An instrument rental firm hires wet-chemistry equipment to food, water and plating laboratories for weeks at a time. It needs an automatic titrator with an autosampler and a wired hand pad, so that one person can start a batch and leave. Units travel often, are set up by strangers, get splashed with dilute acid and alkali, and come back for cleaning and repair. Plugs must not fit wrong sockets. The machine must not dose where a beaker is missing, and one press must stop every motor. Some renters use magnetic stir bars; others refuse loose bars.

It takes two glass electrodes and a reference electrode (12 mm, 120 mm long), a 4 mm temperature probe, and 150 mL beakers (75 mm high, 53 mm at the foot, 65 mm over the lip). Three further liquids can be added, and samples sucked out.

The maker has a general machine and sheet-metal shop and assembly hall, and regular suppliers of mouldings, castings, extrusions, rubber, glass, coatings, printing and electronics.

| Target | Limit |
|---|---|
| Volume | 600 a year |
| Works cost | €2,400 |
| Samples per load | 16 |
| Load on the sample holder / on the probe head | 4 kg / 0.5 kg |
| Probe cover in a 50 mL sample | at least 10 mm |
| Titrant per fill | 25 mL |
| Smallest dose | 1 µL |
| Error of a full fill | 0.2% |
| Emptying 150 mL | 30 s |
| Bench space with pad and cables | 900 x 900 mm |
| Height at any moment | 700 mm |
| Total mass | 22 kg |
| Force on a trapped finger, moving head | 150 N |
| Supply | 230 V, 90 W |
| Change of titrant | no tools |
| Swap of an auxiliary pump | 15 min |
| Safety standard | IEC 61010-1 |

---

**Sixteen beakers on 900 mm of bench**

The beakers set the layout. In a row, sixteen lips of 65 mm need 1,040 mm, which is too long. A four-by-four block is compact, but the probes then need two horizontal axes besides the lift. A ring needs only rotation and a lift. At 168 mm radius the chord between places is 2 x 168 x sin 11.25° = 65.5 mm, so the lips just pass each other. The tray becomes 438 mm across.

A lift tower stands behind the tray, and the two take 611 mm of depth. The titrator is 332 mm deep, so behind the tower it would make 943 mm. It goes alongside, as a separate unit joined by cables and one tube. That also splits the mass into two loads that one person can carry.

The full load of 4 kg at 168 mm has an inertia of 0.11 kg m²; with the tray I take 0.15. Reaching 45°/s in a quarter second needs 0.15 x 3.1 = 0.47 N m. A 0.4 N m stepper can't do that directly. A 20:120 toothed belt gives 2.4 N m before losses, and I rate the axis at 1.5. An absolute encoder under the spindle knows the place even after someone turns the tray by hand.

Half a load, 2 kg with its centre 107 mm out, tilts the spindle with 2.1 N m. Over 24 mm between two 6001 bearings that is 88 N each, which is little for them. The ABS turntable is the soft part, so an eight-armed spider of 4 mm aluminium carries it out to 260 mm diameter. I estimate 0.3 mm of sag, still to be measured. Two pins clock the tray and one knob clamps it, so it lifts off for washing.

**Getting everything into 50 mL**

In these beakers 50 mL stands 23 mm deep. At the bottom of the lift the electrode tips hang 11 mm above the floor and are covered by 12 mm. The propeller runs 2 mm above the floor.

Upright probes don't fit. A 20 mm electrode cap beside the stirrer's 27 mm collar needs at least 23.5 mm of radius, while a 12 mm tip must stay inside 19.5 mm at the beaker's foot. So every probe leans 4.5°: the caps sit at 25 mm radius and the tips at 15.5 mm. The holder is turned from PVC and its leaning bores are drilled in a jig. A mould would need a separate slide for each direction.

Renters with stir bars pull the propeller off and use a magnetic stirrer under the working beaker. A hump in the base lets its magnets come within 13 mm of the beaker's inside floor.

**A lift that may meet a finger**

The carriage runs on two 8 mm rods and a Tr8 x 4 screw. I take 15 N for head, probes and part of the cable chain. That weight hangs 111 mm ahead of the rods, on bushes 30 mm apart, so each level of bushes carries 55 N. At a friction of 0.15 that adds 17 N, and the lift needs 32 N.

At full current the motor would push with 250 to 310 N, taking 40 to 50% for the screw. The board's sense resistors therefore hold it to 0.3 A, or 0.1 N m: 2π x 0.1 / 0.004 = 157 N ideal, 60 to 80 N real. Software can't raise it. The arm comes within 5 mm and 8 mm of the ends of its open slot, so a rubber bumper covers its edges. There is no brake. The nut's friction and the motor's detent must hold the head after a stop. That has to be tested with 0.5 kg on it and the button pressed while the head is going down, since the detent hardly slows a turning motor; if it sinks, the motor needs a spring-closed brake, at some cost.

**Microlitres**

A roller pump is cheap, but its hose ages and its delivery drifts by more than 0.2%. It will do for the three auxiliary liquids. Titrant gets a glass syringe of 25.23 mm bore, which delivers 25 mL in 50 mm. With a 1 mm screw and quarter steps, one step is 25 mL / 40,000 = 0.6 µL. An error of 0.2% allows only 0.025 mm on the bore, so the barrel is bought ground and honed. Each fill overruns by 2 mm to take up play before dosing.

Check valves would be simpler than a driven valve. But the level in a full bottle lies above the lowered dosing tip, so titrant would siphon through them. I use a PTFE cone plug, turned 90° by a worm gear motor of 0.6 N m. A wave spring seats it with 4 mm x 16 N/mm = 64 N. At 0.65 A the dosing motor would stall at about 400 N, which is 8 bar on 500 mm² of piston; the cone should hold slightly more, and that needs a test. A blocked tube would leave acid or alkali behind that thin margin, so sense resistors hold this motor too, to half that current, 0.33 A, for 200 N or 4 bar. Whether that still drives the piston has to be tested.

With the piston down, the burette slides forward off its plinth against a ball catch, and its valve and piston uncouple as it goes. A second plinth parks a spare, with its tubes off: at 75 mm pitch two sets of fittings would meet.

Emptying is different. A roller pump at 220 mL/min takes 41 s for 150 mL. A 450 mL/min diaphragm pump takes 20 s at free flow; with the losses in suction tube and hose I expect about 22 s.

**What 600 a year pays for**

The cost aim rules out press tools for brackets, so frames, chassis and plates are 2 mm steel, laser-cut and folded, with clinch nuts where the sheet is too thin for a thread. The covers need bosses, spill rims and smooth outsides, so they are ABS mouldings, mostly 2.5 to 3 mm thick and drafted. The titrator's fascia, deck, plinths and input panel are flame-retardant, since mains is inside. Titrant runs through PTFE and glass, and the rods under the piston are 316 stainless against leaks. The three stepper axes share one frame size, and both slides use 8 mm rods and the same bushes. Pumps, motors, displays, probes and the cable chain are bought.

**Leads, leaks and repairs**

Probe leads, stirrer lead, dosing tube and four pump hoses run through an 11-link chain over the tower, then fan out in slack bows. Link, pad, stirrer and service plugs are coded differently. Alike, the four probes' plugs could be swapped, and so could the four pumps' inside, so each has a key of its own. The probes' two-pin sockets have their keys at four angles. The link's 24 V socket has holes that would take their pins, so each key stands at least 20° off any angle at which that socket would let the plug in, however it is turned. Each pump's four-pin socket lacks a different pin, and only its own plug is blocked there. The sampler's USB socket, for a barcode reader, is type C, since the titrator's takes a stick of type A. Spare probes, pumps and readers need the matching plugs. On the sampler's board the plugs of tray motor, lift motor and encoder fit nowhere else; the other plugs on both main boards have still to be compared, and keyed where two match. The electrode amplifier is isolated, and its sockets sit in a plastic panel clear of the earthed chassis. An infrared sensor looks for the beaker before a dose. It has yet to prove that it sees a clear, wet one through its window; if it doesn't, another type must go in. Either of two buttons on the tower drops a self-holding relay for the sampler's motors, and with it a second relay for dosing and valve.

Rims round the base's openings turn spills away. A wiper round the push rod sends a syringe leak forward, where it is seen.

The base is built upward: encoder, drive, shell and stirrer, then the tower's frame with its lift. The base's leads plug into that frame through a hatch underneath. Tower shells, pumps, turntable and head follow. In the titrator, supply and board go in before the console and deck, and the dosing pump and its burette come last. Each auxiliary pump comes out backwards after four screws and hangs on its lead while its plug is pulled from a socket behind the bay's window.

**Check**

- Volume: the processes suit 600 a year.
- Works cost: not costed; pieces, moulds and assembly hours must be priced before release. Laser-cut sheet, one motor frame size, one rod diameter and bought pumps serve it.
- 16 samples: met.
- Loads of 4 kg and 0.5 kg: torque and lift force suffice on paper; tray sag to be tested.
- Probe cover: met, 12 mm.
- Titrant per fill: met, 25 mL. Smallest dose: 0.6 µL by calculation; delivery to be tested.
- Full-fill error: to be tested.
- Emptying: to be tested, about 22 s expected. The tube ends 2.4 mm above the floor and leaves about 5 mL; whether that counts as empty is a question to the buyer.
- Bench space: met, 812 x 767 mm with pad and cable loops, but without the laboratory's own reagent and waste bottles.
- Height: met, about 610 mm at the stirrer lead's bow with the head raised.
- Mass: met, 18 kg planned; a tally of the pieces gives 19.3 kg.
- Finger force: to be tested, 60 to 80 N at the nut plus the head's weight on the way down.
- Supply: 230 V with a 100 W unit; the 90 W draw is to be measured.
- Titrant change without tools: to be tested. The burette slides off by hand, but its outlet tube runs through the chain, so it must be unscrewed at the valve by finger and rinsed.
- Pump swap: to be timed.
- Frequent travel: not shown. Packing that holds the head and tray isn't in the model yet; it has to be designed and drop-tested.
- IEC 61010-1, including the stop circuit: to be tested. In plain ABS the two plinths would leave two openings of 62 x 116 mm in the flame-retardant deck, so both are moulded in its grade.

The weak spots are the open lift slot, the lift without a brake, the propeller's 2 mm over a moulded tray, and zinc-plated steel in a room with acid fumes. The slot needs a guard if the finger test fails, the tolerances of tray, beaker and head have to be summed against the 2 mm, and the zinc-plated sheet must be painted like the tower's frame or become stainless.

I won't release the model below until the head, cut off on its way down, has been seen to stop and stay up.

design.py (build123d, millimetres) builds the pieces and their assembly, and ends with product, the parts list, where each made piece names the folder of its shop programs. Its other words: bodies: what moves as one, the first standing still; joins: how the copies of a body hold; joints: a tree, each at 0 in the pose drawn; stops: copies that meet at the end of a range; loops: pins that close a linkage; couples: gears, screws, belts and cables; cables: drawn only; order: each copy with the way it comes from, and how far; show: about six seconds of the product at work; beside: lies by the product; carries: the load of its use; yearly: how many are made in a year; spec: the ratings, loads, sizes and flows of such a product; drives: what moves each axis; tools: tool points with their payload; unit: two parts of one bought reducer or screw. Part 1 of 5:

FILE: design.py
"""Potentiometric titrator with one dosing pump, a 16-place carousel sampler and its wired pad."""

import math
from functools import cache

from build123d import *


# ---- General
WALL, THIN_WALL, DRAFT, LEAST_DRAFT = 3, 2.5, 1, 0.6  # mouldings
CORNER_R, SHUT_OFF, GATE_ROOM = 1.4, 3, 0.8  # between two moulded walls; the lean of edges at which cavity and core shut on each other; for a gate's vestige
SHEET, BEND = 2, 2  # steel sheet and its inside radius
BOARD, FILM, SEAM, LEAD_IN = 1.6, 0.5, 0.2, 0.5
CLEAR = {2.2: 2.6, 2.9: 3.3, 3: 3.4, 4: 4.5, 4.2: 4.6, 6: 6.6}  # screw: clearance hole
PILOT = {2.2: 1.7, 2.9: 2.3, 4.2: 3.3}  # tapping screw: pilot hole
PITCH = {3: 0.5, 4: 0.7, 6: 1, 10: 1.5}
BOSS_D = 6.4
CLINCH = {3: (4.2, 6.3, 1.5), 4: (5.4, 7.9, 2)}  # self-clinching nut: hole, body, height
CABLE_BUSH = (9, 7)  # hole, bore
LATCH_PITCH, LATCH_W, LATCH_DEPTH, LATCH_PLUG_L = 3, 9, 17, 9.5  # keyed, latching connectors of two rows
MOTOR_WAYS, PUMP_WAYS, READER_WAYS, DRIVE_WAYS, DOSING_WAYS = 2, 4, 6, 8, 12
NEMA_W, NEMA_L, NEMA_HOLES, NEMA_PILOT, NEMA_SHAFT = 42, 40, 31, 22, 5  # NEMA 17 face
SMALL_MOTOR_HOLES, SMALL_MOTOR_PILOT = 17, 7
ROD_D, BUSH_D, BUSH_L, BUFFER_D, BUFFER_L = 8, 10, 10, 14, 7  # both slides
NUT_D, NUT_L, NUT_FLANGE_D, NUT_FLANGE_T, NUT_HOLES = 10, 8, 22, 3.5, 16
SENSOR = (20, 10, 6)
SOCKET_THREAD, SOCKET_NOSE_D, SOCKET_NOSE_L, SOCKET_FLANGE_T, PLUG_L = 10, 8, 7, 1.5, 26

# ---- Sampler base: the tray's axis is the origin
FOOT_D, FOOT_H = 20, 8
FLOOR_Z = FOOT_H + SHEET
FEET = [(s * x, y) for x, y in ((50, -120), (110, -50), (112, 52), (100, 220), (106, 286), (50, 352)) for s in (-1, 1)]
DRUM_R, WAIST_R, PLINTH_HALF, PLINTH_SIDE_R, PLINTH_CORNER_R, BASE_REAR_Y = 146.5, 150, 125, 330, 18, 385
SKIRT_Z, SKIRT_OUT, DECK_Z, BASE_DRAFT, BASE_EDGE_R = 20, 6.5, 102, 3.5, 11
HUMP_D, HUMP_Z = 61, 110
DRIVE_HOLE, DRIVE_HOLE_Y = (122, 156), -36  # under the turntable: belt and drive come out through it
FRAME_HOLE, FRAME_HOLE_Y, FRAME_RIM_H = (192, 92), 288, 5  # its rim stands inside the tower's shell
HATCH, HATCH_LAP = 120, 10  # in the base plate, under the magnetic stirrer and in front of the base's plugs
PILLAR_D, PILLAR_L, PILLAR_THREAD_L = 10, DECK_Z - WALL - FLOOR_Z, 10
PILLARS = [(s * x, y) for x, y in ((78, -78), (78, 78), (94, 344)) for s in (-1, 1)]  # their screws' heads lie clear of the feet
PORT_W, PORT_TOP_Z, PORT_Y = 136, 83, 376
SLOT_PLATE, SLOT_SCREW_X, SLOT_ZS, SLOT_NOTCH, SLOT_NOTCH_X = (122, 20.6), 56, (26, 47, 68), (12, 1.5), 35
SLOT_WINDOW, SLOT_WINDOW_Z = (101, 64), 47.5
USB, USB_X = (15, 8), 36
STIRRER_SOCKET_X, PAD_SOCKET_X, LINK_SOCKET_X, SERVICE_SOCKET_X = 16, -3, -22, -41
ROCKER_X, ROCKER_Z, ROCKER_HOLE = 82, 46, (12.9, 19.3)

# ---- Turntable drive
BRIDGE_Z, BRIDGE_HALF, BRIDGE_FOOT, BRIDGE_YS = 60, 38, 58, (-112, 36)
BRIDGE_SCREWS = [(x, y) for x in (-50, 50) for y in (-98, 22)]
TRAY_MOTOR_Y, BELT_TAKE_UP = -84, 3
BEARING_BORE, BEARING_D, BEARING_W = 12, 28, 8  # 6001
HOUSING_TOP_Z, HOUSING_L, HOUSING_D, HOUSING_FLANGE_D, HOUSING_FLANGE_T, HOUSING_PCD, HOUSING_LIP = BRIDGE_Z - SHEET, 34, 36, 54, 5, 45, 2
LOWER_BEARING_Z, RING_SHOULDER_D = HOUSING_TOP_Z - HOUSING_L + HOUSING_LIP, 25
SPACER_L = HOUSING_L - HOUSING_LIP - 2 * BEARING_W
SPINDLE_ZS, SPINDLE_COLLAR_D, SPINDLE_FLAT, RELIEF_D, RELIEF_W = (18, HOUSING_TOP_Z, 64, 108), 15, 5.5, 10.5, 2
ENCODER_MAGNET, MAGNET_LEAD_IN, ENCODER_Z, ENCODER_BOARD, ENCODER_HOLE_X = (6, 3), 0.8, 14, (44, 34), 17
TEETH_SMALL, TEETH_LARGE, BELT_PITCH, BELT_W, BELT_T, BELT_Z = 20, 120, 2, 6, 1.4, 66.5
PULLEY_SCREW_Z = 78
HUB_Z, HUB_BOSS_D, HUB_FLANGE_D, HUB_FLANGE_ZS, HUB_SEAT_Z, HUB_PILOT_D, HUB_PCD, HUB_SCREW_Z = 94, 24, 54, (102, 107), 116, 14, 43, 98
SPIDER_D, SPIDER_HUB_D, SPIDER_ARMS, SPIDER_ARM_W, SPIDER_T = 260, 100, 8, 24, 4
MAGNET, MAGNET_X, CARRIER_D, CARRIER_ZS, CARRIER_HUB_D, CARRIER_SCREW_Z = (10, 4), 12, 39, (92.5, 98, 105), 14, 95.6
STIRRER_PLATE, STIRRER_PLATE_Z, STIRRER_BOSS_X, STIRRER_SHAFT = (90, 26), 88, 38, 2
RFID_Y = 95

# ---- Turntable and tray
TURNTABLE_D, TURNTABLE_Z, TRAY_Z = 272, 104, 114
PIN_X, PIN_D, PIN_L, PIN_Z = 60, 6, 16, 106
TRAY_D, TRAY_RIM_Z, TRAY_LIP, TRAY_EDGE_R, TRAY_DRAFT = 438, 165, (1.5, 6), 14, 3.5
TRAY_BOSS_D, TRAY_BOSS_Z = 70, 183
PLACES, BEAKER_R, BEAKER_HOLE_D = 16, 168, 60
HOLE_PLATE_D, HOLE_PLATE_Z, HOLE_PLATE_T, POSTS, POST_R = 427, 157, 4, 8, 120
BEAKER_H, BEAKER_DS, BEAKER_WALL = 75, (53, 62, 65), 1
KNOB_D, KNOB_H, KNOB_THREAD, KNOB_STUD_L = 52, 21, 6, 72

# ---- Tower
TOWER_HALF, TOWER_SEAM_Y, TOWER_FRONT_R, TOWER_REAR_Y = 113, 277, 235.5, 366
TOWER_SIDE_R, TOWER_REAR_R, TOWER_CORNER_RS = 290, 900, (26, 11)
CAP_Z, CROWN_Z, CROWN_R, CROWN_Y, CAP_EDGE_R = 424, 448, 900, 292, 6
TOWER_ZS = (DECK_Z + SEAM, CAP_Z - SEAM)
SEAM_WALL, SEAM_TAPER, SEAM_TAPER_L = 2.2, 4.5, 24  # inside both shells, toward their seam
LABEL_W, LABEL_RS, LABEL_Z = 146, (266, 330), 443
BUTTON_CORNER, BUTTON_R, BUTTON_WELL_Z, BUTTON_TRAVEL, BUTTON_AT = (68, 265), 16, 431, 1, (87, 246)
BUTTON_WALL = 2
SWITCH_THREAD, PLUNGER_D, PLUNGER_TOP_Z = 12, 6, 439
LIFT_SLOT_W, LIFT_SLOT_ZS = 35, (209, 416)
WINDOW, WINDOW_Z, WINDOW_T = (18, 60), 175, 1.5
BAY_Y, BAY_X, BAY_ZS = 358, 20, (121, 312)
PUMP_X, PUMP_ZS, PUMP_PLATE, PUMP_SCREWS, PUMP_WINDOW = 60, (253, 162), (71, 66), (60, 54), (46, 46)
PUMP_HEAD_D, PUMP_HEAD_L, PUMP_MOTOR_D, PUMP_MOTOR_L, PUMP_HOLE_X, PUMP_PORT_X, PUMP_PORT_AT = 48, 18, 28, 44, 19, 16, (56, 7)
AIR_PORTS, AIR_PORT_L, AIR_HOLES = [(-7.5, 16), (7.5, 16)], 14, [(-16, -8), (16, -8)]
HOSE_D, HOSE_SEAT_L, WASTE_HOSE_D = 4, 12, 6  # soft hose 4 x 2.5 in the sockets of a roller pump and its tip, 6 x 4 on the barbs of diaphragm pump and suction tube
BARB = [(2.2, -9), (2.2, -5), (2.8, -5), (2, 0)]  # radius, height from its end: for a hose of 4 bore
COVER_Y, COVER_H, COVER_X, COVER_TAB_X, COVER_TAB_T = 303, 74, 96, 85, 1.5
ANCHOR_EDGE_R, BLEND_R = 4, 1.5  # round the chain's pad; at its root, round the bays and in the label's recess
ANCHOR_W, ANCHOR_Z, ANCHOR_Y, ANCHOR_SCREWS = 58, 392, 372.5, [(-7, 397), (7, 397), (0, 387)]
TIES, WELL_D = [(s * x, z) for x, z in ((79, 396), (71, 113)) for s in (-1, 1)], 13

# ---- Lift
WEB_Y, WEB_HALF, FRAME_TOP_Z, FRAME_SIDE_Y, FRAME_SHOULDER_Z, FRAME_END_HALF, FRAME_TOP_Y = 246, 88, 418, 276, 406, 70, 300
WEB_BACK_Y = WEB_Y + SHEET
GUSSET_YS, GUSSET_ZS, GUSSET_FOOT_X = (294, 328), (34, 120), 72
FRAME_SCREWS = [*((x, 264) for x in (-55, 0, 55)), (-80, 314), (80, 314)]
BASE_SOCKET_Z, DRIVE_SOCKET_X, MAGNET_SOCKET_X, READER_SOCKET_X = 60, -44, 10, 44
PUMP_SOCKET_X, PUMP_SOCKET_ZS, PUMP_SOCKET_Y, RETURN_X = 72, (236, 179), 300, 61.5  # each in sight behind its bay's window
SHELL_SCREWS = [(x, z) for x in (-62, 62) for z in (135, 375)]
CAP_SCREWS = [(x, y) for x in (-52, 52) for y in (275, 293)]
LIFT_Y, LIFT_ROD_X, LIFT_SCREW_D, LIFT_LEAD, LIFT_SCREW_TOP_Z = 279, 28, 8, 4, 404
SHELF_Z, SHELF_HALF, SHELF_SCREWS = 200, 40, [(-30, 180), (30, 180)]
LIFT_ROD_L = FRAME_TOP_Z - SHEET - SHELF_Z
CARRIAGE_HALF, CARRIAGE_DEPTH, CARRIAGE_H, CARRIAGE_DROP, NOSE_HALF, NOSE_Y, NOSE_R = 37, 22, 40, 6, 14.5, 250, 6.2
CHEEK_SCREW_Y, CHEEK_SCREW_ZS, CHEEK_ZS, CHEEK_Y, CHEEK_STEP = 258, (8, 24), (2, 30), 262, (235, 20.5)
BUMPER_YS, BUMPER_LIP, BUMPER_WALL = (233.5, 245), 3, 5
HOME_Y, BEAKER_SENSOR_Z, WEB_CABLE_Z = 259, 160, 140
RANGER, RANGER_FOOT, LENS_D, LENS_YS, GASKET_T = (12, 37, 7), 5, 5, (15, 25), 3  # the beaker sensor, from its screw
MAIN_BOARD, MAIN_BOARD_Z, MAIN_BOARD_HOLES, SPACER_LONG = (94, 170), 312, [(x, z) for x in (-43, 43) for z in (-80, 0, 80)], 50

# ---- Head and cable chain
HEAD_Z, HEAD_RAISED_Z, LIFT_TRAVEL = 238, 375, 162
RING_D, RING_H, RING_LIP, RING_BORE, RING_SCREWS, RING_LUG_ANGLE = 112, 23, (0.5, 2.5), 70.4, [(-7.5, 50.5), (7.5, 50.5)], 215
BRACKET_Y, BRACKET_TOP, TONGUE_Y, STRIP_SCREW_ZS = 226, 102, 210, (83, 94)
STRAP_W, STRAP_YS, STRAP_Z = 33, (212, 233), RING_H - SHEET - SEAM
HOLDER_SPIGOT, HOLDER_CONE_D, HOLDER_RIM_D, HOLDER_TOP_D, HOLDER_ZS, HOLDER_FLUTES = (70, 12), 94, 98, 84, (6, 12, 14), 48
HOLDER_TOP_Z = HEAD_Z + RING_H + HOLDER_ZS[2]
PROBE_TILT, ELECTRODE_D, ELECTRODE_SEAT_D, STIRRER_NECK_D, TUBE_BORE = 4.5, 12, 15, 25, 4
ELECTRODES, THERMOMETER, DOSING_TIP = [(25, 270), (25, 30), (25, 150)], (25, 210), (28, 335)  # radius, angle
PUMP_TIPS, SUCTION_TUBE, SPARE_BORE = [(28, 70), (28, 355), (28, 110)], (28, 315), (21, 90)
PROBE_L, PUMP_TIP_L, SUCTION_L, TIP_H = 121.5, 62, 130, 22  # below and above the holder's top; at the lift's foot, 50 mL cover the probes by 12
ELECTRODE_CAP, REFERENCE_CAP = (20, 44), (16, 34)
STIRRER_H, PROPELLER_Z, PROPELLER_D = 133, 145, 23
STIRRER_SEAM_ZS, STIRRER_BADGE, STIRRER_BADGE_Z = (79, 90), (11, 12), 110
STIRRER_RING, STIRRER_RING_Z = (22, 2), -6  # O-ring, squeezed 20%
LINKS, LINK_PITCH, LINK_W, LINK_H, LINK_PLATE, LINK_PIN, LINK_BEND, CHAIN_FOOT_T = 11, 32, 35, 24, 2.5, 7, 35, 4
END_LINK_BENDS, LINK_PLAY = (-20, 12), 1  # in the pivoting rear bracket; back from straight, by the pins' clearance
CHAIN_OFFSET = LINK_H / 2 - LINK_PLATE + CHAIN_FOOT_T
CHAIN_REAR, CHAIN_FRONT = (ANCHOR_Y + CHAIN_OFFSET, 416), (BRACKET_Y - CHAIN_OFFSET, HEAD_Z + 116)

# ---- Titrator: origin under the middle of its front face
TITRATOR_AT, BOTTLE_AT = (-417.5, 2), (-467, 302)
CASE_HALF, CASE_DEPTH, CASE_FOOT_H, CHASSIS_HALF, COVER_HALF = 169, 238, 6, 165, 174.5
CASE_FLOOR_Z = CASE_FOOT_H + SHEET
CASE_FEET = [(x, y) for x in (-135, 135) for y in (24, 216)]
CHIN_Z, CHIN_RISE, CHIN_Y, REAR_TOP_Z = 105, 9, -69, 171
SIDE_SCREW_X, SIDE_SCREW_YS, SIDE_FOOT_X, RETURN_W = 157.5, (45, 200), 151, 9
FASCIA_TOP, FASCIA_TILT, FASCIA_L, FASCIA_BOW, FASCIA_LIP, FASCIA_BACK = (60, 207), 30, 160, 14, 11, 12
CHEEK_EDGE = [(-104, -52), (-62, -40), (0, -51)]  # down the fascia, below it
FASCIA_SCREWS, FASCIA_SEAT = [(x, v) for x in (-156, 156) for v in (-32, -95)], 20
OVERLAY_INSET, KEY_PLAY, KEY_RISE, KEY_COLLAR, KEY_SKIN, KEY_TRAVEL, MAT_T, KEY_BOARD_W = 11, 0.4, 1.5, 1.1, 1.5, 0.7, 1.7, 10
PILL_D, PILL_T, PILL_PROUD = 5, 0.8, 0.4  # the conductive pill under each key
STICK_AT, DIMPLE_AT, DIMPLE_D = (-118, -11), (-103, -8), 3  # in the left cheek: down the fascia, below it
SCREEN, SCREEN_AT = (122, 90), (-82, -77)
PANE_T, PANE_LAP, PANE_GAP = 1, 3, 0.5  # each display's clear window is bonded all round in a rebate, and the overlay over its edge
SCREEN_SCREWS = [(x, v) for v in (-26, -131) for x in (-143, -19)]
KEY_BOARD_SCREWS = [(36, -26), (141, -25), (36, -103), (141, -143), (-69, -152.5), (36, -146)]
SOFT_KEY, SOFT_KEYS = (12.5, 21), [(-129 + 24 * i, -138) for i in range(5)]
CURSOR_AT, ARROW = (12, -79), (11.5, 26, 14)  # base, tip, width
KEY_ROWS = (-37, -58, -79, -100, -122)
SELECT_KEY, SQUARE_KEYS = 15, [(CURSOR_AT[0], KEY_ROWS[4], 16, 15), *((58, KEY_ROWS[i], 20, 13) for i in (0, 1, 2, 4)), (121, KEY_ROWS[4], 34, 15)]
DIGIT_D, DIGITS = 11, [*((87 + 23 * i, v) for v in KEY_ROWS[:4] for i in range(3)), (87, KEY_ROWS[4])]
DECK_ARC, DECK_RIM_Z, DECK_SCREW_XS, DECK_SCREW_Z = [(60, 193), (155, 188), (242, 177)], 161, (-140, 30, 140), 165.5
SEAT_Z, SEAT_XS, SEAT_Y, BAY_XS, BAY_HOLE, BAY_HOLE_Y, BAY_SCREW_Y = 176, (-156, -5), 79, (-118, -43), (62, 116), 148, 219
TOE_W, TOE_L, TOE_T, TOE_Z, TOE_SLIDE = 24, 5, 3, 186, 4  # a plinth is lowered, slid forward into a blind pocket of the deck and locked by one screw
SUPPLY, SUPPLY_AT, SUPPLY_HOLES = (97, 129, 30), (98, 125), (60, 90)
CASE_BOARD, CASE_BOARD_AT, CASE_BOARD_HOLES, CASE_BOARD_Z = (120, 150), (-22, 130), (110, 140), 12
INLET, INLET_AT = (28, 48), (125, 85)  # IEC 60320 C14 with switch and fuse
EARTH_AT, EARTH_STUDS, SIDE_STUD_Y = (92, 60), [(-156, 48), (156, 48)], 150  # the inlet's own screw and a stud for each side, on spots masked from the paint
INPUT_XS, INPUT_Z, CASE_LINK_AT = (15, 37, 59, 81), 125, (48, 85)
INPUT_PANEL, INPUT_WINDOW, INPUT_SCREW_PITCH = (100, 48), (92, 26), (44, 38)  # every socket and nut stays 3.5 clear of the earthed wall
VENT, VENT_AT, VENTS, VENT_PITCH = (4, 50), (-110, 70), 8, 10

# ---- Dosing pump and burette: origin on the bench under the syringe
SYRINGE_Y = 114
PLINTH_W, PLINTH_YS, PLINTH_Z, PLINTH_DRAFT, SHOE_Z = 73, (-33, 98), 218, 5, 212
SHOE_HALF, LIP_X, WING_HALF, WING_YS, WING_T, LIP_YS = 29.8, 27.4, 29.6, (-29, 5), 3, (-24, 6)
CATCH_D, CATCH_L, CATCH_COLLAR, CATCH_BALL_D, CATCH_TRAVEL, CATCH_H = 6, 7, (6.5, 1), 5, 1.6, 1.2  # a ball plunger in a blind boss of the shoe's floor, 18 N to pull off
WIPER_D, WIPER_T, WIPER_GRIP = 27, 3, 0.3  # round the push rod, squeezed by a sixth between cage and plinth: a leak runs out forward by the notch, in sight
NOTCH_W, NOTCH_Z, FORK_HOLE_D, CABLE_HOLE_Y = 18, 203, 23, 79
CAGE_TOP_Z, CAGE_FOOT_Z, CAGE_HALF, CAGE_YS = 196, 110, 30, (-22, 37)
CAGE_SCREWS, DOSE_RODS, DOSE_TIES, DOSE_SENSOR = [(-16, -17), (16, -17), (0, 31)], [(-20, 27), (20, 27)], [(-25.5, -17), (25.5, -17)], (18, 4)
DOSE_SOCKET_Y, DOSE_BUSH_X, CAGE_FOOT_REAR_Y = 50, 21, 60  # all the pump's leads end in one socket
STROKE, OVERRUN, DOSE_SCREW_D, DOSE_LEAD, DOSE_SCREW_TOP_Z = 50, 2, 6, 1, 182  # each fill overruns, so that all play is taken up before a dose
SLIDE_Z, SLIDE_H, SLIDE_HALF, SLIDE_YS, DRIVER_HOLE_D = CAGE_FOOT_Z + BUFFER_L + OVERRUN, 20, 28, (-12, 37), 7
PUSH_ROD_D, PUSH_SPIGOT_L, PUSH_FLAT, PUSH_BORE, FORK_ZS = 20, 10, 4.5, (6.5, 56), (204, 207, 210)
STEM_D, NECK_D, PISTON_Z, PISTON_H, SYRINGE_ML = 8, 5, 238, 22, 25
SYRINGE_BORE = round(2 * math.sqrt(1000 * SYRINGE_ML / STROKE / math.pi), 2)  # 0.5 mL in each mm
HEEL_D, HEEL_LAND_D, HEEL_BEVEL = 13.4, 10, 1  # bevelled on both faces, so that it finds the fork from 1 mm too high or too low
PISTON_RING, PISTON_RING_Z = (21, 2.5), 16.5  # O-ring, squeezed 20%
BARREL_D, BARREL_ZS, BARREL_THREAD, BARREL_NOSE = 30, (232, 311, 317.5, 329), 10, (8, 3)
COLLAR_D, COLLAR_ZS, COLLAR_BORE, COLLAR_SLOT = 36, (216, 240), 26, (5, 4)  # slotted for the key that screws the syringe in
VALVE_Z, BURETTE_D, BURETTE_BORE, HEAD_BORE, BURETTE_BACK_Y = 338, 54, 49, 47.4, 35
BASE_H, BASE_HOLE_D, BASE_KEY_W = 12, 40, 4
BURETTE_Z = SHOE_Z + WING_T
WING_ROOT_R = 0.5  # as much as the plinth's lips leave room for
SIGHT, SIGHT_Z, SCREEN_TUBE = (24, 78), 280, (45, 2, 102.8)
SCREEN_SLOT, SCREEN_SLOT_Z, SCREEN_SLOT_R = (24, 70), 277, 6  # at the back while the screen is shut
VALVE_D, VALVE_FLANGE_D, VALVE_YS, VALVE_FLAT, PASSAGE_D = 46.3, 47, (-10, 27, BURETTE_BACK_Y), 20, 2
PLUG_D, PLUG_TAPER, PLUG_CONE_L, PLUG_YS, PLUG_HEAD_D = 12, 1 / 5, 18, (-6, 22, 29), 21  # its nose, its slot's floor, its back
PLUG_WASHER, PLUG_SPRING = (PLUG_HEAD_D, 15, 1), (20, 15)
VALVE_STEM_D, TAB_YS, STEM_FLOAT = 13, (46, 55.5), 0.8
BLADE_D, BLADE_T, BLADE_END_PLAY, FLANK_PLAY = 18.6, 6, 0.25, 0.1  # the stem's inner end
VALVE_KEY_W, VALVE_KEY_L, VALVE_KEY_XS = 3, 7, (20.5, 25)  # one at each side, on the cap, half in the body and half in the casing
PORT_THREAD, PORT_X, FITTING_D, FITTING_L, FITTING_TAPER, FITTING_NOSE, FITTING_NOTCHES = 6, 9, 15, 9.5, 3, (4.6, 2), 9
LINER_D, LINER_BEND, LINER_FLANGE_T, LINER_END = 3, 9, 0.8, 13  # the PTFE tube in the blue sleeve: outside, bend radius, flange, and where it is drawn to
TAB_T, TAB_OFFSET, TAB_LEAD_IN = 5, 1, 0.8  # off centre, so that it couples one way only
VALVE_CAP_D, VALVE_CAP_L, VALVE_CAP_SCREW_R, VALVE_CAP_STEP, VALVE_CAP_MARK = 58, 11, 18, (2.5, 0.5), (6, 6, 1.2)
LOCK_D, LOCK_L, LOCK_PART_Z, LOCK_SOCKET_D, LOCK_SOCKET_H, LOCK_FLUTES, TUBE_D = 20, 13, 8, 9, 19, 14, 5
HOOD_W, HOOD_YS, HOOD_RIB, HOOD_DRAFT, HOOD_SCREW_Z, HOOD_HOLE_D = 57, (46.5, 94), (40, 32, 307), 0.6, 236, 21
WHEEL_D, WHEEL_YS, WHEEL_SCREW_Y, VALVE_SHAFT, VALVE_MOUNT_Y = 19, (50.5, 62), 59, 6, 62.5
STOP_PIN, STOP_PIN_HOLE_D, STOP_PIN_R = (3, 8), 2.97, 6.5  # pressed into the wheel; it meets the mount at both of the valve's positions
GEARBOX, GEARBOX_END, GEARBOX_HOLES, WORM_MOTOR = (32, 46, 25), 15, [(x, y) for x in (-9, 9) for y in (9, -24)], (24.4, 31, 14)  # the motor and its encoder hang under the gearbox
MOUNT_HALF, MOUNT_SCREWS, MOUNT_PINS, MOUNT_PIN_D = 20, [(-13, 79), (13, 79)], [(-15, 73), (15, 73)], 3
BOTTLE_D, BOTTLE_ZS, BOTTLE_NECK_D, BOTTLE_CAP = 86, (178, 224, 248), 24, (28, 26)

# ---- Pad: origin in the middle of its upper rear edge
PAD_AT, PAD_TILT, PAD_HALF, PAD_L, PAD_BOW, PAD_SEAM, PAD_FOOT_H, PAD_BOARD_W = (9, -212, 42), 16, 79, 86, 10, 9, 2, 8.6
PAD_SCREWS = [(x, v) for x in (-67, 67) for v in (-13, -76)]
PAD_FEET = [(x, y) for x in (-48, 48) for y in (-8, -72)]
PAD_LCD, PAD_LCD_AT, PAD_KEY_D, PAD_CABLE_D, RELIEF_NECK_D = (66, 17), (-27, -27), 14, 4, 7
PAD_MODULE, PAD_MODULE_AT = (74, 25, 6), (-27.5, -27)  # the display behind its window
PAD_CHANNEL_W, PAD_CHANNEL_AT = 7, (-28, -28.5)  # across the underside, for a cable that leaves sideways
PAD_KEYS = [(-57, -53), (-41, -63), (-25, -53), (-9, -63), (13, -65), (20, -22), (20, -45), (34, -65), (58, -62)]

# ---- Plugs on the boards: the sampler's in x and z, the titrator's from its board's middle
SAMPLER_PLUGS = {"service": (-33, 243), "link": (-15, 243), "pad": (3, 243), "stirrer": (16, 243), "usb": (32, 243), "tray motor": (-34, 259), "encoder": (-17, 256), "lift motor": (-1, 256), "beaker sensor": (15, 256),
                 "tag reader": (33, 256), "magnetic stirrer": (24, 269), "power switch": (37, 269), "pump 1": (39, 300), "pump 2": (-39, 300), "pump 3": (39, 324), "pump 4": (-39, 324),
                 "left stop": (-28, 388), "right stop": (28, 388), "home sensor": (0, 388)}
TITRATOR_PLUGS = {"supply": (42, 67), "link": (24, 67), "electrode 2": (-6, 66), "electrode 1": (-23, 66), "reference": (-35, 67), "temperature": (-45, 67), "dosing pump": (-51, -14),
                  "display": (-25, -67), "stick": (1, -67), "keys": (25, -67)}
KEY_PLUG_AT, PAD_PLUG_AT = (90, -48), (0, -32)

TITRATOR = Pos(*TITRATOR_AT)
FASCIA = Pos(0, *FASCIA_TOP) * Rot(FASCIA_TILT, 0, 0)
PUMP = TITRATOR * Pos(BAY_XS[0], SYRINGE_Y)
PAD = Pos(*PAD_AT) * Rot(PAD_TILT, 0, 0)
UP, DOWN, FRONT, REAR, LEFT, RIGHT = (0, 0, 1), (0, 0, -1), (0, -1, 0), (0, 1, 0), (-1, 0, 0), (1, 0, 0)
ON_BASE, UNDER = (Align.CENTER, Align.CENTER, Align.MIN), (Align.CENTER, Align.CENTER, Align.MAX)
CUT, KEEP = Mode.SUBTRACT, Mode.INTERSECT


# ======== Features that many pieces share


def tan(degrees):
    return math.tan(math.radians(degrees))


def polar(radius, degrees):
    return radius * math.cos(math.radians(degrees)), radius * math.sin(math.radians(degrees))


def ring_of(radius, count, start=0):
    return [polar(radius, start + 360 * i / count) for i in range(count)]


def corners(width, length, centre=(0, 0)):
    return [(centre[0] + i * width / 2, centre[1] + j * length / 2) for i in (-1, 1) for j in (-1, 1)]


def facing(point, way):
    """A place whose z axis points along way."""
    return Plane(point, x_dir=(0, 1, 0) if abs(way[0]) > 0.9 else (1, 0, 0), z_dir=way).location


def rectangle(width, length, radius=0, centre=(0, 0)):
    with BuildSketch() as sketch, Locations(centre):
        RectangleRounded(width, length, radius) if radius else Rectangle(width, length)
    return sketch.sketch


def discs(diameter, *centres):
    with BuildSketch() as sketch, Locations(*centres or [(0, 0)]):
        Circle(diameter / 2)
    return sketch.sketch


def outline(*points):
    """A polygon; a point's third number rounds that corner."""
    with BuildSketch() as sketch:
        Polygon(*(p[:2] for p in points), align=None)
        for p in points:
            if len(p) > 2 and p[2] > 0:
                fillet(sketch.vertices().sort_by_distance((*p[:2], 0))[0], p[2])
    return sketch.sketch


def turned(*points):
    """A profile of (radius, z) or (radius, z, corner radius), revolved about Z."""
    profile = Plane.XZ * outline(*points)
    with BuildPart() as part:
        revolve(profile, Axis.Z)
    return part.part


def prism(sketch, start, end, draft=0, along="z"):
    """The sketch at full size at start, drafted toward end. Along y it is drawn in x and z, along x in y and z."""
    plane, sign = {"z": (Plane.XY, 1), "y": (Plane.XZ, -1), "x": (Plane.YZ, 1)}[along]
    solids = []
    for face in sketch.faces():
        face, height = face if face.normal_at().Z > 0 else -face, Vector(0, 0, abs(end - start))
        solid = Solid.extrude_taper(face, height, draft) if draft else Solid.extrude(face, height)
        solids.append(plane * Pos(0, 0, sign * start) * (solid if sign * (end - start) > 0 else solid.mirror(Plane.XY)))
    return Part(solids)


def holes(diameter, centres, start, end, along="z", draft=0):
    return prism(discs(diameter, *centres), start, end, draft, along)


def blended(recess, axis, radius):
    """A recess with a blend round its floor, which is its lowest face along the axis."""
    return recess.fillet(radius, recess.faces().sort_by(axis)[0].edges())


def creases(room, rim_z):
    """The sharp outer edges of a shell's room above its rim, which become the shell's inside corners."""
    found, faces = [], [(face, face.edges()) for face in room.faces()]
    for edge in room.edges():
        middle = edge @ 0.5
        normals = [face.normal_at(middle) for face, edges in faces if edge in edges]
        if middle.Z > rim_z and normals[0].get_angle(normals[-1]) > 10 and not room.solid().is_inside(middle + (normals[0] - normals[-1]) * 0.05):
            found.append(edge)
    return found


def tapped(size, depth):
    """A blind tapped hole from z = 0 downward, with the tap drill's run-on."""
    core, run_on = (size - PITCH[size]) / 2, depth + 3 * PITCH[size]
    return turned((0, 0), (size / 2, 0), (size / 2, -depth), (core, -depth), (core, -run_on), (0, -run_on - core / tan(59)))


def folded(*points):
    """The section of sheet that is bent along this middle line."""
    line = [Vector(p) for p in points]
    ways = [(b - a).normalized() for a, b in zip(line, line[1:])]
    sides = {1: [], -1: []}
    for p, before, after in zip(line, [ways[0], *ways], [*ways, ways[-1]]):
        across = Vector(-(before + after).Y, (before + after).X) / (1 + before.dot(after))
        turn = before.cross(after).Z
        for side, edge in sides.items():
            q = p + across * (side * SHEET / 2)
            edge.append((q.X, q.Y, 0 if abs(turn) < 1e-6 else BEND if turn * side > 0 else BEND + SHEET))
    return outline(*sides[-1], *sides[1][::-1])


def bowed(half, length, bow, inset, radius):
    """A panel's outline from y = 0 downward, with a bowed lower edge."""
    big = (half**2 + bow**2) / (2 * bow)
    with BuildSketch() as plan:
        with Locations((0, -inset)):
            Rectangle(2 * (half - inset), 2 * length, align=(Align.CENTER, Align.MAX))
        with Locations((0, big - length - bow)):
            Circle(big - inset, mode=KEEP)
        fillet(plan.vertices(), radius)
    return plan.sketch


def bare_board(plan, hole_d, centres):
    with BuildPart() as board:
        extrude(plan, BOARD, dir=UP)
        add(holes(hole_d, centres, 0, BOARD), mode=CUT)
    return board.part


# ======== Sampler: base


@cache
def base_plan(grow):
    """Drum, waist and the tower's plinth at the top of the skirt."""
    with BuildSketch() as plan:
        with Locations((0, BASE_REAR_Y + grow)):
            Rectangle(4 * PLINTH_HALF, BASE_REAR_Y, align=(Align.CENTER, Align.MAX))
        for side in (-1, 1):
            with Locations((side * (PLINTH_HALF - PLINTH_SIDE_R), TOWER_SEAM_Y)):
                Circle(PLINTH_SIDE_R + grow, mode=KEEP)
        Circle(DRUM_R + grow)
        fillet(plan.vertices().filter_by_position(Axis.Y, 0, DRUM_R), WAIST_R - grow)
        fillet(plan.vertices().group_by(Axis.Y)[-1], PLINTH_CORNER_R + grow)
    return plan.sketch


@cache
def base_body(inset):
    """The base's outside, or the room that lies inset within it."""
    low = FOOT_H - bool(inset)
    with BuildPart() as body:
        add(prism(base_plan((SKIRT_Z - low) * tan(BASE_DRAFT) - inset), low, DECK_Z - inset, BASE_DRAFT))
        fillet(body.edges().group_by(Axis.Z)[-1], BASE_EDGE_R - inset)
        add(prism(base_plan(SKIRT_OUT - inset), low, SKIRT_Z - inset, BASE_DRAFT))
        with Locations((0, BEAKER_R)):
            add(turned((0, DECK_Z - 5), (HUMP_D / 2 - inset, DECK_Z - 5), (HUMP_D / 2 - inset - 0.5, HUMP_Z - inset, 4 - inset), (0, HUMP_Z - inset)))
    return body.part


def port_opening():
    """The notch for the slot plates, open below."""
    half, splay = PORT_W / 2, PORT_TOP_Z * tan(SHUT_OFF)
    return prism(outline((-half - splay, 0), (half + splay, 0), (half, PORT_TOP_Z, 8), (-half, PORT_TOP_Z, 8)), PORT_Y - 4, BASE_REAR_Y + 50, along="y")


ROCKER = Pos(ROCKER_X, BASE_REAR_Y - (ROCKER_Z - SKIRT_Z) * tan(BASE_DRAFT), ROCKER_Z) * Rot(BASE_DRAFT - 90, 0, 0)


def rocker_opening():
    return prism(rectangle(*ROCKER_HOLE, 0, (ROCKER_X, ROCKER_Z - 0.1)), BASE_REAR_Y - 2 * WALL, BASE_REAR_Y + 50, along="y")


def drive_hole(grow):
    return rectangle(DRIVE_HOLE[0] + 2 * grow, DRIVE_HOLE[1] + 2 * grow, 6 + grow, (0, DRIVE_HOLE_Y))


def frame_hole(grow):
    return rectangle(FRAME_HOLE[0] + 2 * grow, FRAME_HOLE[1] + 2 * grow, 3 + grow, (0, FRAME_HOLE_Y))


def make_base_shell():
    stirrer_bosses = [(x, BEAKER_R) for x in (-STIRRER_BOSS_X, STIRRER_BOSS_X)]
    with BuildPart() as shell:
        add(base_body(0))
        add(prism(drive_hole(THIN_WALL), DECK_Z - 1, DECK_Z + 1, DRAFT))  # both rims keep spills out
        add(prism(frame_hole(THIN_WALL - SEAM), DECK_Z - 1, DECK_Z + FRAME_RIM_H, DRAFT))
        add(base_body(WALL), mode=CUT)
        add(holes(BOSS_D, stirrer_bosses, DECK_Z - 1, STIRRER_PLATE_Z + SHEET, draft=DRAFT))
        add(holes(PILOT[2.9], stirrer_bosses, STIRRER_PLATE_Z, DECK_Z - WALL), mode=CUT)
        add(prism(drive_hole(0), DECK_Z + 2, DECK_Z - 4, DRAFT), mode=CUT)
        add(prism(frame_hole(0), DECK_Z + FRAME_RIM_H, DECK_Z - 4, DRAFT), mode=CUT)
        add(holes(CLEAR[4], PILLARS, DECK_Z - WALL, DECK_Z), mode=CUT)
        add(port_opening(), mode=CUT)
        add(rocker_opening(), mode=CUT)
    return shell.part


SLOT_SCREWS = [(x, z) for z in SLOT_ZS for x in (-SLOT_SCREW_X, SLOT_SCREW_X)]

HATCH_SCREWS = corners(HATCH + HATCH_LAP, HATCH - 2 * HATCH_LAP, (0, BEAKER_R))


def make_base_plate():
    bend_y, half = PORT_Y - SHEET - BEND, PORT_W / 2 + 4
    with BuildPart() as plate:
        add(prism(base_plan(SKIRT_OUT - WALL - 1), FOOT_H, FLOOR_Z))
        add(prism(rectangle(2 * (half + SHEET), 40, 0, (0, bend_y + 20)), FOOT_H, FLOOR_Z), mode=CUT)
        add(prism(folded((bend_y - 5, FOOT_H + SHEET / 2), (PORT_Y - SHEET / 2, FOOT_H + SHEET / 2), (PORT_Y - SHEET / 2, PORT_TOP_Z + 5)), -half, half, along="x"))
        add(prism(rectangle(*SLOT_WINDOW, 2, (0, SLOT_WINDOW_Z)), bend_y, PORT_Y, along="y"), mode=CUT)
        add(holes(CLINCH[3][0], SLOT_SCREWS, bend_y, PORT_Y, "y"), mode=CUT)
        add(holes(CLEAR[4], PILLARS + FRAME_SCREWS + BRIDGE_SCREWS, FOOT_H, FLOOR_Z), mode=CUT)
        add(holes(4.2, [(-ENCODER_HOLE_X, 0), (ENCODER_HOLE_X, 0)], FOOT_H, FLOOR_Z), mode=CUT)
        add(prism(rectangle(HATCH - HATCH_LAP / 2, HATCH, 8, (0, BEAKER_R)), FOOT_H, FLOOR_Z), mode=CUT)
        add(holes(CLINCH[3][0], HATCH_SCREWS, FOOT_H, FLOOR_Z), mode=CUT)
    return plate.part


def make_hatch_cover():
    with BuildPart() as cover:
        extrude(rectangle(HATCH + 2 * HATCH_LAP, HATCH + HATCH_LAP, 5, (0, BEAKER_R)), SHEET)
        add(holes(CLEAR[3], HATCH_SCREWS, 0, SHEET), mode=CUT)
    return cover.part


def make_pillar():
    r = PILLAR_D / 2
    with BuildPart() as pillar:
        Cylinder(r, PILLAR_L, align=ON_BASE)
        chamfer(pillar.edges().filter_by(GeomType.CIRCLE), LEAD_IN)
        with Locations(facing((0, 0, 0), DOWN), Pos(0, 0, PILLAR_L)):
            add(tapped(4, PILLAR_THREAD_L), mode=CUT)
    return pillar.part


def make_slot_blank():
    with BuildPart() as plate:
        extrude(rectangle(*SLOT_PLATE, 1), SHEET)
        add(holes(CLEAR[3], [(-SLOT_SCREW_X, 0), (SLOT_SCREW_X, 0)], 0, SHEET), mode=CUT)
        with Locations(*((x, -SLOT_PLATE[1] / 2) for x in (-SLOT_NOTCH_X, SLOT_NOTCH_X))):  # to lever it off
            Box(SLOT_NOTCH[0], 2 * SLOT_NOTCH[1], SHEET, align=ON_BASE, mode=CUT)
    return plate.part


SAMPLER_SOCKET_XS = (STIRRER_SOCKET_X, SERVICE_SOCKET_X, PAD_SOCKET_X, LINK_SOCKET_X)


def make_socket_plate():
    with BuildPart() as plate:
        add(make_slot_blank())
        add(holes(SOCKET_THREAD + 0.3, [(x, 0) for x in SAMPLER_SOCKET_XS], 0, SHEET), mode=CUT)
        add(prism(rectangle(*USB, 0, (USB_X, 0)), 0, SHEET), mode=CUT)  # USB type C, snap-in
    return plate.part


# ======== Sampler: turntable drive and magnetic stirrer


def make_drive_bridge():
    low, top, leg = FLOOR_Z + SHEET / 2, BRIDGE_Z - SHEET / 2, BRIDGE_HALF - SHEET / 2
    with BuildPart() as bridge:
        add(prism(folded((-BRIDGE_FOOT, low), (-leg, low), (-leg, top), (leg, top), (leg, low), (BRIDGE_FOOT, low)), *BRIDGE_YS, along="y"))
        with BuildSketch(Plane.XY.offset(BRIDGE_Z)):
            Circle(RING_SHOULDER_D / 2)
            with Locations(*ring_of(HOUSING_PCD / 2, 4, 45)):
                Circle(CLEAR[4] / 2)
            with Locations((0, TRAY_MOTOR_Y)):  # NEMA 17, in slots that tension the belt
                SlotCenterToCenter(BELT_TAKE_UP, NEMA_PILOT + 0.5, rotation=90)
                with Locations(*corners(NEMA_HOLES, NEMA_HOLES)):
                    SlotCenterToCenter(BELT_TAKE_UP, CLEAR[3], rotation=90)
        extrude(amount=-SHEET, mode=CUT)
        add(holes(CLINCH[4][0], BRIDGE_SCREWS, FLOOR_Z, FLOOR_Z + SHEET), mode=CUT)
    return bridge.part


HOUSING_OUTSIDE = [(HOUSING_D / 2 - LEAD_IN, -HOUSING_L), (HOUSING_D / 2, LEAD_IN - HOUSING_L), (HOUSING_D / 2, -HOUSING_FLANGE_T, 0.5), (HOUSING_FLANGE_D / 2, -HOUSING_FLANGE_T), (HOUSING_FLANGE_D / 2, 0)]
HOUSING_INSIDE = [(BEARING_D / 2 + LEAD_IN, 0), (BEARING_D / 2, -LEAD_IN), (BEARING_D / 2, HOUSING_LIP - HOUSING_L), (RING_SHOULDER_D / 2, HOUSING_LIP - HOUSING_L), (RING_SHOULDER_D / 2, -HOUSING_L)]


def make_bearing_housing():
    with BuildPart() as housing:
        add(turned(*HOUSING_OUTSIDE, *HOUSING_INSIDE))  # seat for two 6001 bearings, 28 H7
        add(holes(4, ring_of(HOUSING_PCD / 2, 4, 45), -HOUSING_FLANGE_T, 0), mode=CUT)
    return housing.part


SPACER_D, SPACER_BORE = 16.5, BEARING_BORE + 0.2


def make_bearing_spacer():
    """Between the inner rings, so that the spindle's nut clamps a solid stack and doesn't load the balls."""
    with BuildPart() as spacer:
        Cylinder(SPACER_D / 2, SPACER_L, align=ON_BASE)
        chamfer(spacer.edges().filter_by(GeomType.CIRCLE), 0.3)
        Hole(SPACER_BORE / 2)
    return spacer.part


SPINDLE_TOP_D = BEARING_BORE - 0.04


def make_spindle():
    foot, seat, collar, top = SPINDLE_ZS
    r = BEARING_BORE / 2
    with BuildPart() as spindle:  # bearing seats 12 k5
        add(turned((0, foot), (r - 0.8, foot), (r, foot + 0.8), (r, seat), (SPINDLE_COLLAR_D / 2, seat), (SPINDLE_COLLAR_D / 2, collar),
                   (SPINDLE_TOP_D / 2, collar), (SPINDLE_TOP_D / 2, top - LEAD_IN), (SPINDLE_TOP_D / 2 - LEAD_IN, top), (0, top)))
        add(turned((RELIEF_D / 2, LOWER_BEARING_Z - 1), (r + 1, LOWER_BEARING_Z - 1), (r + 1, LOWER_BEARING_Z - 1 + RELIEF_W), (RELIEF_D / 2, LOWER_BEARING_Z - 1 + RELIEF_W)), mode=CUT)
        add(holes(ENCODER_MAGNET[0], [(0, 0)], foot, foot + ENCODER_MAGNET[1]), mode=CUT)
        chamfer(spindle.faces().sort_by(Axis.Z)[0].inner_wires()[0].edges(), MAGNET_LEAD_IN)
        add(prism(rectangle(4, 2 * r, 0, (SPINDLE_FLAT + 2, 0)), PULLEY_SCREW_Z - 5, top), mode=CUT)  # for both set screws
    return spindle.part


HUB_TOP_Z = HUB_SEAT_Z + WALL
TURNTABLE_SCREWS, SPIDER_SCREWS = ring_of(HUB_PCD / 2, 4, 45), ring_of(HUB_PCD / 2, 4)


def make_hub():
    low, high = HUB_FLANGE_ZS
    bore = BEARING_BORE / 2
    with BuildPart() as hub:
        add(turned((bore + LEAD_IN, HUB_Z), (HUB_BOSS_D / 2, HUB_Z), (HUB_BOSS_D / 2, low, 0.5), (HUB_FLANGE_D / 2, low), (HUB_FLANGE_D / 2, high), (HUB_BOSS_D / 2, high),
                   (HUB_BOSS_D / 2, HUB_SEAT_Z - LEAD_IN), (HUB_BOSS_D / 2 - LEAD_IN, HUB_SEAT_Z), (HUB_PILOT_D / 2, HUB_SEAT_Z),
                   (HUB_PILOT_D / 2, HUB_TOP_Z - LEAD_IN), (HUB_PILOT_D / 2 - LEAD_IN, HUB_TOP_Z), (KNOB_THREAD / 2, HUB_TOP_Z), (KNOB_THREAD / 2, SPINDLE_ZS[3]), (bore, SPINDLE_ZS[3]), (bore, HUB_Z + LEAD_IN)))
        add(holes(4, TURNTABLE_SCREWS + SPIDER_SCREWS, low, high), mode=CUT)
        add(holes(4, [(0, HUB_SCREW_Z)], 0, HUB_BOSS_D, "x"), mode=CUT)
    return hub.part


def make_spider():
    """It carries the turntable out to its rim: a full or half tray lowers it by 0.3. The tray's tag is read between two arms."""
    with BuildPart() as spider:
        with BuildSketch() as plan:
            Circle(SPIDER_HUB_D / 2)
            with PolarLocations(SPIDER_D / 4, SPIDER_ARMS, 180 / SPIDER_ARMS):
                RectangleRounded(SPIDER_D / 2, SPIDER_ARM_W, 6)
            fillet([v for v in plan.vertices() if Vector(v).length < SPIDER_HUB_D / 2 + 1 and abs(v.Y) > 1], 4)
            Circle(HUB_BOSS_D / 2 + 0.15, mode=CUT)
            with Locations(*TURNTABLE_SCREWS, *SPIDER_SCREWS):
                Circle(CLEAR[4] / 2, mode=CUT)
        extrude(amount=SPIDER_T)
    return spider.part


def make_encoder_board():
    return bare_board(rectangle(*ENCODER_BOARD, 2), 3.2, [(-ENCODER_HOLE_X, 0), (ENCODER_HOLE_X, 0)])


def make_stirrer_plate():
    with BuildPart() as plate:
        with BuildSketch():
            RectangleRounded(*STIRRER_PLATE, 3)
            Circle(SMALL_MOTOR_PILOT / 2 + 0.15, mode=CUT)
            with GridLocations(SMALL_MOTOR_HOLES, 0, 2, 1), Locations((0, 0)):
                Circle(CLEAR[3] / 2, mode=CUT)
            with GridLocations(2 * STIRRER_BOSS_X, 0, 2, 1):
                Circle(CLEAR[3] / 2, mode=CUT)
        extrude(amount=SHEET)
    return plate.part


def make_magnet_carrier():
    low, step, top = CARRIER_ZS
    with BuildPart() as carrier:
        add(turned((STIRRER_SHAFT / 2, low), (CARRIER_HUB_D / 2, low), (CARRIER_HUB_D / 2, step, 0.5), (CARRIER_D / 2, step), (CARRIER_D / 2, top), (STIRRER_SHAFT / 2, top)))
        add(holes(MAGNET[0], [(-MAGNET_X, 0), (MAGNET_X, 0)], top - MAGNET[1], top), mode=CUT)
        add(holes(3, [(0, CARRIER_SCREW_Z)], -CARRIER_HUB_D, CARRIER_HUB_D, "x"), mode=CUT)  # two set screws, which balance each other
    return carrier.part


# ======== Sampler: turntable and tray

TRAY_PINS = [(-PIN_X, 0), (PIN_X, 0)]


def turntable_body(inset):
    r, pilot, low = TURNTABLE_D / 2 - inset, TRAY_BOSS_D / 2 - WALL - 0.2 - inset, TURNTABLE_Z - bool(inset)
    edge_r = CORNER_R if inset else 1
    return turned((0, low), (r, low), (r - 0.3, TRAY_Z - inset, edge_r), (pilot, TRAY_Z - inset, CORNER_R + inset / 2), (pilot - 0.5, HUB_TOP_Z - inset, edge_r), (0, HUB_TOP_Z - inset))

def make_turntable():
    under = TRAY_Z - WALL
    with BuildPart() as table:
        add(turntable_body(0))
        add(turntable_body(WALL), mode=CUT)
        add(holes(CLEAR[4] + 4.5, TURNTABLE_SCREWS, HUB_SEAT_Z + 1, under, draft=DRAFT))  # they stand on the spider
        add(holes(PIN_D + 5, TRAY_PINS, under + 1, TURNTABLE_Z, draft=DRAFT))
        add(holes(PIN_D - 0.1, TRAY_PINS, PIN_Z, TRAY_Z), mode=CUT)  # for knurled pins
        add(holes(HUB_PILOT_D + 0.2, [(0, 0)], under, HUB_TOP_Z), mode=CUT)
        add(holes(CLEAR[4] + 0.3, TURNTABLE_SCREWS, HUB_TOP_Z, under, draft=DRAFT), mode=CUT)
    return table.part


TRAY_POSTS = ring_of(POST_R, POSTS, 180 / PLACES)
BEAKER_PLACES = ring_of(BEAKER_R, PLACES, 90)


def dish_radius(z):
    """The outside of the tray's wall."""
    return TRAY_D / 2 - TRAY_LIP[0] - (TRAY_RIM_Z - TRAY_LIP[1] - z) * tan(TRAY_DRAFT)


def rooted_post(foot_r, floor_z, top_r, top_z):
    """A tapered post with a rounded root, let into the floor."""
    return turned((0, floor_z - 1), (foot_r + WALL, floor_z - 1), (foot_r + WALL, floor_z), (foot_r, floor_z, CORNER_R), (top_r, top_z), (0, top_z))


def make_tray_dish():
    floor, lip_z, r = TRAY_Z + WALL, TRAY_RIM_Z - TRAY_LIP[1], TRAY_D / 2
    boss, lean = TRAY_BOSS_D / 2, (TRAY_BOSS_Z - TRAY_Z) * tan(2.5)
    with BuildPart() as dish:
        add(turned((CLEAR[6] / 2, TRAY_BOSS_Z), (CLEAR[6] / 2, TRAY_BOSS_Z - WALL), (boss - WALL - lean, TRAY_BOSS_Z - WALL, 3), (boss - WALL, TRAY_Z, 2), (dish_radius(TRAY_Z), TRAY_Z, TRAY_EDGE_R),
                   (dish_radius(lip_z), lip_z), (r - 0.2, lip_z), (r, TRAY_RIM_Z), (r - WALL, TRAY_RIM_Z, 1), (dish_radius(lip_z) - WALL + 0.4, lip_z), (dish_radius(floor) - WALL, floor, TRAY_EDGE_R - WALL),
                   (boss, floor, 2), (boss - lean, TRAY_BOSS_Z, 6)))
        rib_r = HOLE_PLATE_D / 2 - 5
        with PolarLocations(0, PLACES, 180 / PLACES):  # the hole plate's rim lies on these, and their thin tops centre it
            add(prism(rectangle(12, 2.2, 0, (rib_r + 5, 0)), TRAY_Z, HOLE_PLATE_Z, 0.6) & turned((0, TRAY_Z + 1), (dish_radius(TRAY_Z) - 1, TRAY_Z + 1, TRAY_EDGE_R - 1), (dish_radius(lip_z) - 1, lip_z), (0, lip_z)))
            add(prism(rectangle(2.4, 1.2, 0, (HOLE_PLATE_D / 2 + 1.6, 0)), HOLE_PLATE_Z - 1, TRAY_RIM_Z - 2, 0.6))
        with Locations(*TRAY_POSTS):  # hollow from below
            add(rooted_post(7.4, floor, 4.5, HOLE_PLATE_Z))
            add(turned((0, TRAY_Z), (5, TRAY_Z), (2.7, HOLE_PLATE_Z - 10), (PILOT[4.2] / 2, HOLE_PLATE_Z - 10), (PILOT[4.2] / 2, HOLE_PLATE_Z), (0, HOLE_PLATE_Z)), mode=CUT)
        socket_z = PIN_Z + PIN_L + 1
        with Locations(*TRAY_PINS):
            add(rooted_post(PIN_D / 2 + WALL, floor, PIN_D / 2 + WALL - 0.2, socket_z + THIN_WALL))
        add(holes(PIN_D + 0.6, TRAY_PINS, TRAY_Z, socket_z, draft=DRAFT), mode=CUT)
    return dish.part


def make_hole_plate():
    with BuildPart() as plate:
        with BuildSketch():
            Circle(HOLE_PLATE_D / 2)
            Circle(TRAY_BOSS_D / 2 - 1, mode=CUT)
            with Locations(*BEAKER_PLACES):
                Circle(BEAKER_HOLE_D / 2, mode=CUT)
            with Locations(*TRAY_POSTS):
                Circle(CLEAR[4.2] / 2 + 0.3, mode=CUT)
        extrude(amount=HOLE_PLATE_T)
    return plate.part


# ======== Sampler: tower


@cache
def tower_plan(inset):
    """A kidney whose hollow front is concentric with the tray."""
    with BuildSketch() as plan:
        with Locations((0, TOWER_REAR_Y - TOWER_REAR_R)):
            Circle(TOWER_REAR_R - inset)
        for side in (-1, 1):
            with Locations((side * (TOWER_HALF - TOWER_SIDE_R), TOWER_SEAM_Y)):
                Circle(TOWER_SIDE_R - inset, mode=KEEP)
        Circle(TOWER_FRONT_R + inset, mode=CUT)
        fillet(plan.vertices().group_by(Axis.Y)[0], TOWER_CORNER_RS[0] - inset)
        fillet(plan.vertices().group_by(Axis.Y)[-1], TOWER_CORNER_RS[1] - inset)
    return plan.sketch


def tower_room_plan():
    """The inside of both shells, which keeps its draft right up to their seam."""
    wide = TOWER_HALF - SEAM_WALL
    narrow = wide - SEAM_TAPER_L * tan(SEAM_TAPER)
    side = [(narrow, TOWER_SEAM_Y - SEAM_TAPER_L), (wide, TOWER_SEAM_Y), (narrow, TOWER_SEAM_Y + SEAM_TAPER_L)]
    with BuildSketch() as plan:
        add(tower_plan(WALL))
        add(outline(*side, *((-x, y) for x, y in side[::-1])))
    return plan.sketch


def tower_half(end_y):
    """What lies on one side of the seam, with draft on its upper and lower edge."""
    (low, high), y = TOWER_ZS, TOWER_SEAM_Y + math.copysign(SEAM / 2, end_y - TOWER_SEAM_Y)
    lean = abs(end_y - y) * tan(0.55)
    return prism(outline((y, low), (end_y, low + lean), (end_y, high - lean), (y, high)), -2 * TOWER_HALF, 2 * TOWER_HALF, along="x")


def tower_room():
    return prism(tower_room_plan(), DECK_Z - 50, CAP_Z + 50)


WINDOW_Y = TOWER_FRONT_R + WINDOW_T


def lift_slot(end_y, rim=0):
    plan = rectangle(LIFT_SLOT_W + 2 * rim, LIFT_SLOT_ZS[1] - LIFT_SLOT_ZS[0] + 2 * rim, 0, (0, sum(LIFT_SLOT_ZS) / 2))
    return prism(plan, TOWER_FRONT_R + (1 if rim else -2), end_y, DRAFT, "y")


def make_tower_front():
    with BuildPart() as shell:
        add(prism(tower_plan(0), DECK_Z, CAP_Z))
        add(tower_room(), mode=CUT)
        add(tower_half(TOWER_FRONT_R - 20), mode=KEEP)
        add(lift_slot(WEB_Y - 0.5, 2.2))
        fillet(shell.edges(Select.NEW), CORNER_R)
        add(lift_slot(WEB_Y), mode=CUT)
        add(prism(rectangle(WINDOW[0] + 0.4, WINDOW[1] + 0.4, 6.2, (0, WINDOW_Z)), TOWER_FRONT_R - 1, WINDOW_Y, along="y"), mode=CUT)
        add(prism(rectangle(WINDOW[0] - 5, WINDOW[1] - 5, 3.5, (0, WINDOW_Z)), TOWER_FRONT_R, WEB_Y, along="y"), mode=CUT)
        inner_y = math.sqrt((TOWER_FRONT_R + WALL) ** 2 - SHELL_SCREWS[0][0] ** 2)
        add(holes(BOSS_D + 0.4, SHELL_SCREWS, inner_y - 1.5, WEB_Y, "y", DRAFT))
        add(holes(PILOT[2.9], SHELL_SCREWS, WEB_Y, inner_y + 0.5, "y", LEAST_DRAFT), mode=CUT)
    return shell.part


def make_sensor_window():
    with BuildPart() as window:
        extrude(rectangle(*WINDOW, 6), WINDOW_T)
    return window.part


BAYS = [(s * PUMP_X, z) for z in PUMP_ZS for s in (1, -1)]  # 1 to 4
BAY_SCREWS = [p for bay in BAYS for p in corners(*PUMP_SCREWS, bay)]
WELL_Y = WEB_BACK_Y + PILLAR_L + WALL


@cache
def tower_rear_body(inset):
    bay_h, bay_z, far = BAY_ZS[1] - BAY_ZS[0], sum(BAY_ZS) / 2, TOWER_REAR_Y + 2
    with BuildPart() as body:
        add(tower_room() if inset else prism(tower_plan(0), DECK_Z - 50, CAP_Z + 50))
        add(prism(rectangle(ANCHOR_W - 2 * inset, ANCHOR_W - 2 * inset, 11 - inset, (0, ANCHOR_Z)), TOWER_REAR_Y - 5, ANCHOR_Y - inset, 8, "y"))
        if not inset:
            fillet(body.edges(Select.NEW), BLEND_R)
        fillet(body.faces().sort_by(Axis.Y)[-1].edges(), ANCHOR_EDGE_R - inset)
        for side in (-1, 1):
            add(blended(prism(rectangle(TOWER_HALF + 2 * inset, bay_h + 2 * inset, 6 + inset, (side * (BAY_X + TOWER_HALF / 2), bay_z)), far, BAY_Y - inset, 8, "y"), Axis.Y, BLEND_R + inset), mode=CUT)
            if not inset:  # the blend runs on round the bay's whole rim
                fillet(body.edges(Select.NEW).sort_by(Axis.Y)[-1], BLEND_R)
        add(holes(WELL_D + 1.6 * inset, TIES, far, WELL_Y - inset, "y", DRAFT), mode=CUT)
    return body.part


def side_opening(play):
    """Where a bay cover lies, on the +x side at z = 0."""
    half, far = COVER_H / 2 - play, TOWER_REAR_Y + 5
    return prism(outline((COVER_Y + play, 2 - half, 7 - play), (far, -half), (far, half), (COVER_Y + play, half - 2, 7 - play)), COVER_X + play, 2 * TOWER_HALF, along="x")


def cover_tab(play):
    return prism(rectangle(2 * (COVER_X - COVER_TAB_X - play), PUMP_PLATE[1] - 2 * play, 2, (COVER_X, 0)), BAY_Y - COVER_TAB_T, BAY_Y, along="y")


BAY_SIDES = [Pos(0, 0, z) * Rot(0, 0 if x > 0 else 180, 0) for x, z in BAYS]


def make_tower_rear():
    with BuildPart() as shell:
        add(tower_rear_body(0))
        add(tower_rear_body(WALL), mode=CUT)
        add(tower_half(ANCHOR_Y + 1), mode=KEEP)
        add(holes(BOSS_D, BAY_SCREWS, BAY_Y - WALL + 1, BAY_Y - 9, "y", DRAFT))
        add(holes(BOSS_D, ANCHOR_SCREWS, ANCHOR_Y - 1, ANCHOR_Y - 10, "y", DRAFT))
        for bay in BAYS:
            add(prism(rectangle(*PUMP_WINDOW, 5, bay), BAY_Y - WALL, BAY_Y, along="y"), mode=CUT)
        with Locations(*BAY_SIDES):
            add(side_opening(0), mode=CUT)
            add(cover_tab(0), mode=CUT)
        add(holes(PILOT[2.9], BAY_SCREWS, BAY_Y - 10, BAY_Y, "y"), mode=CUT)
        add(holes(PILOT[2.9], ANCHOR_SCREWS, ANCHOR_Y - 11, ANCHOR_Y, "y"), mode=CUT)
        add(holes(CLEAR[4], TIES, WELL_Y - WALL, WELL_Y, "y"), mode=CUT)
    return shell.part
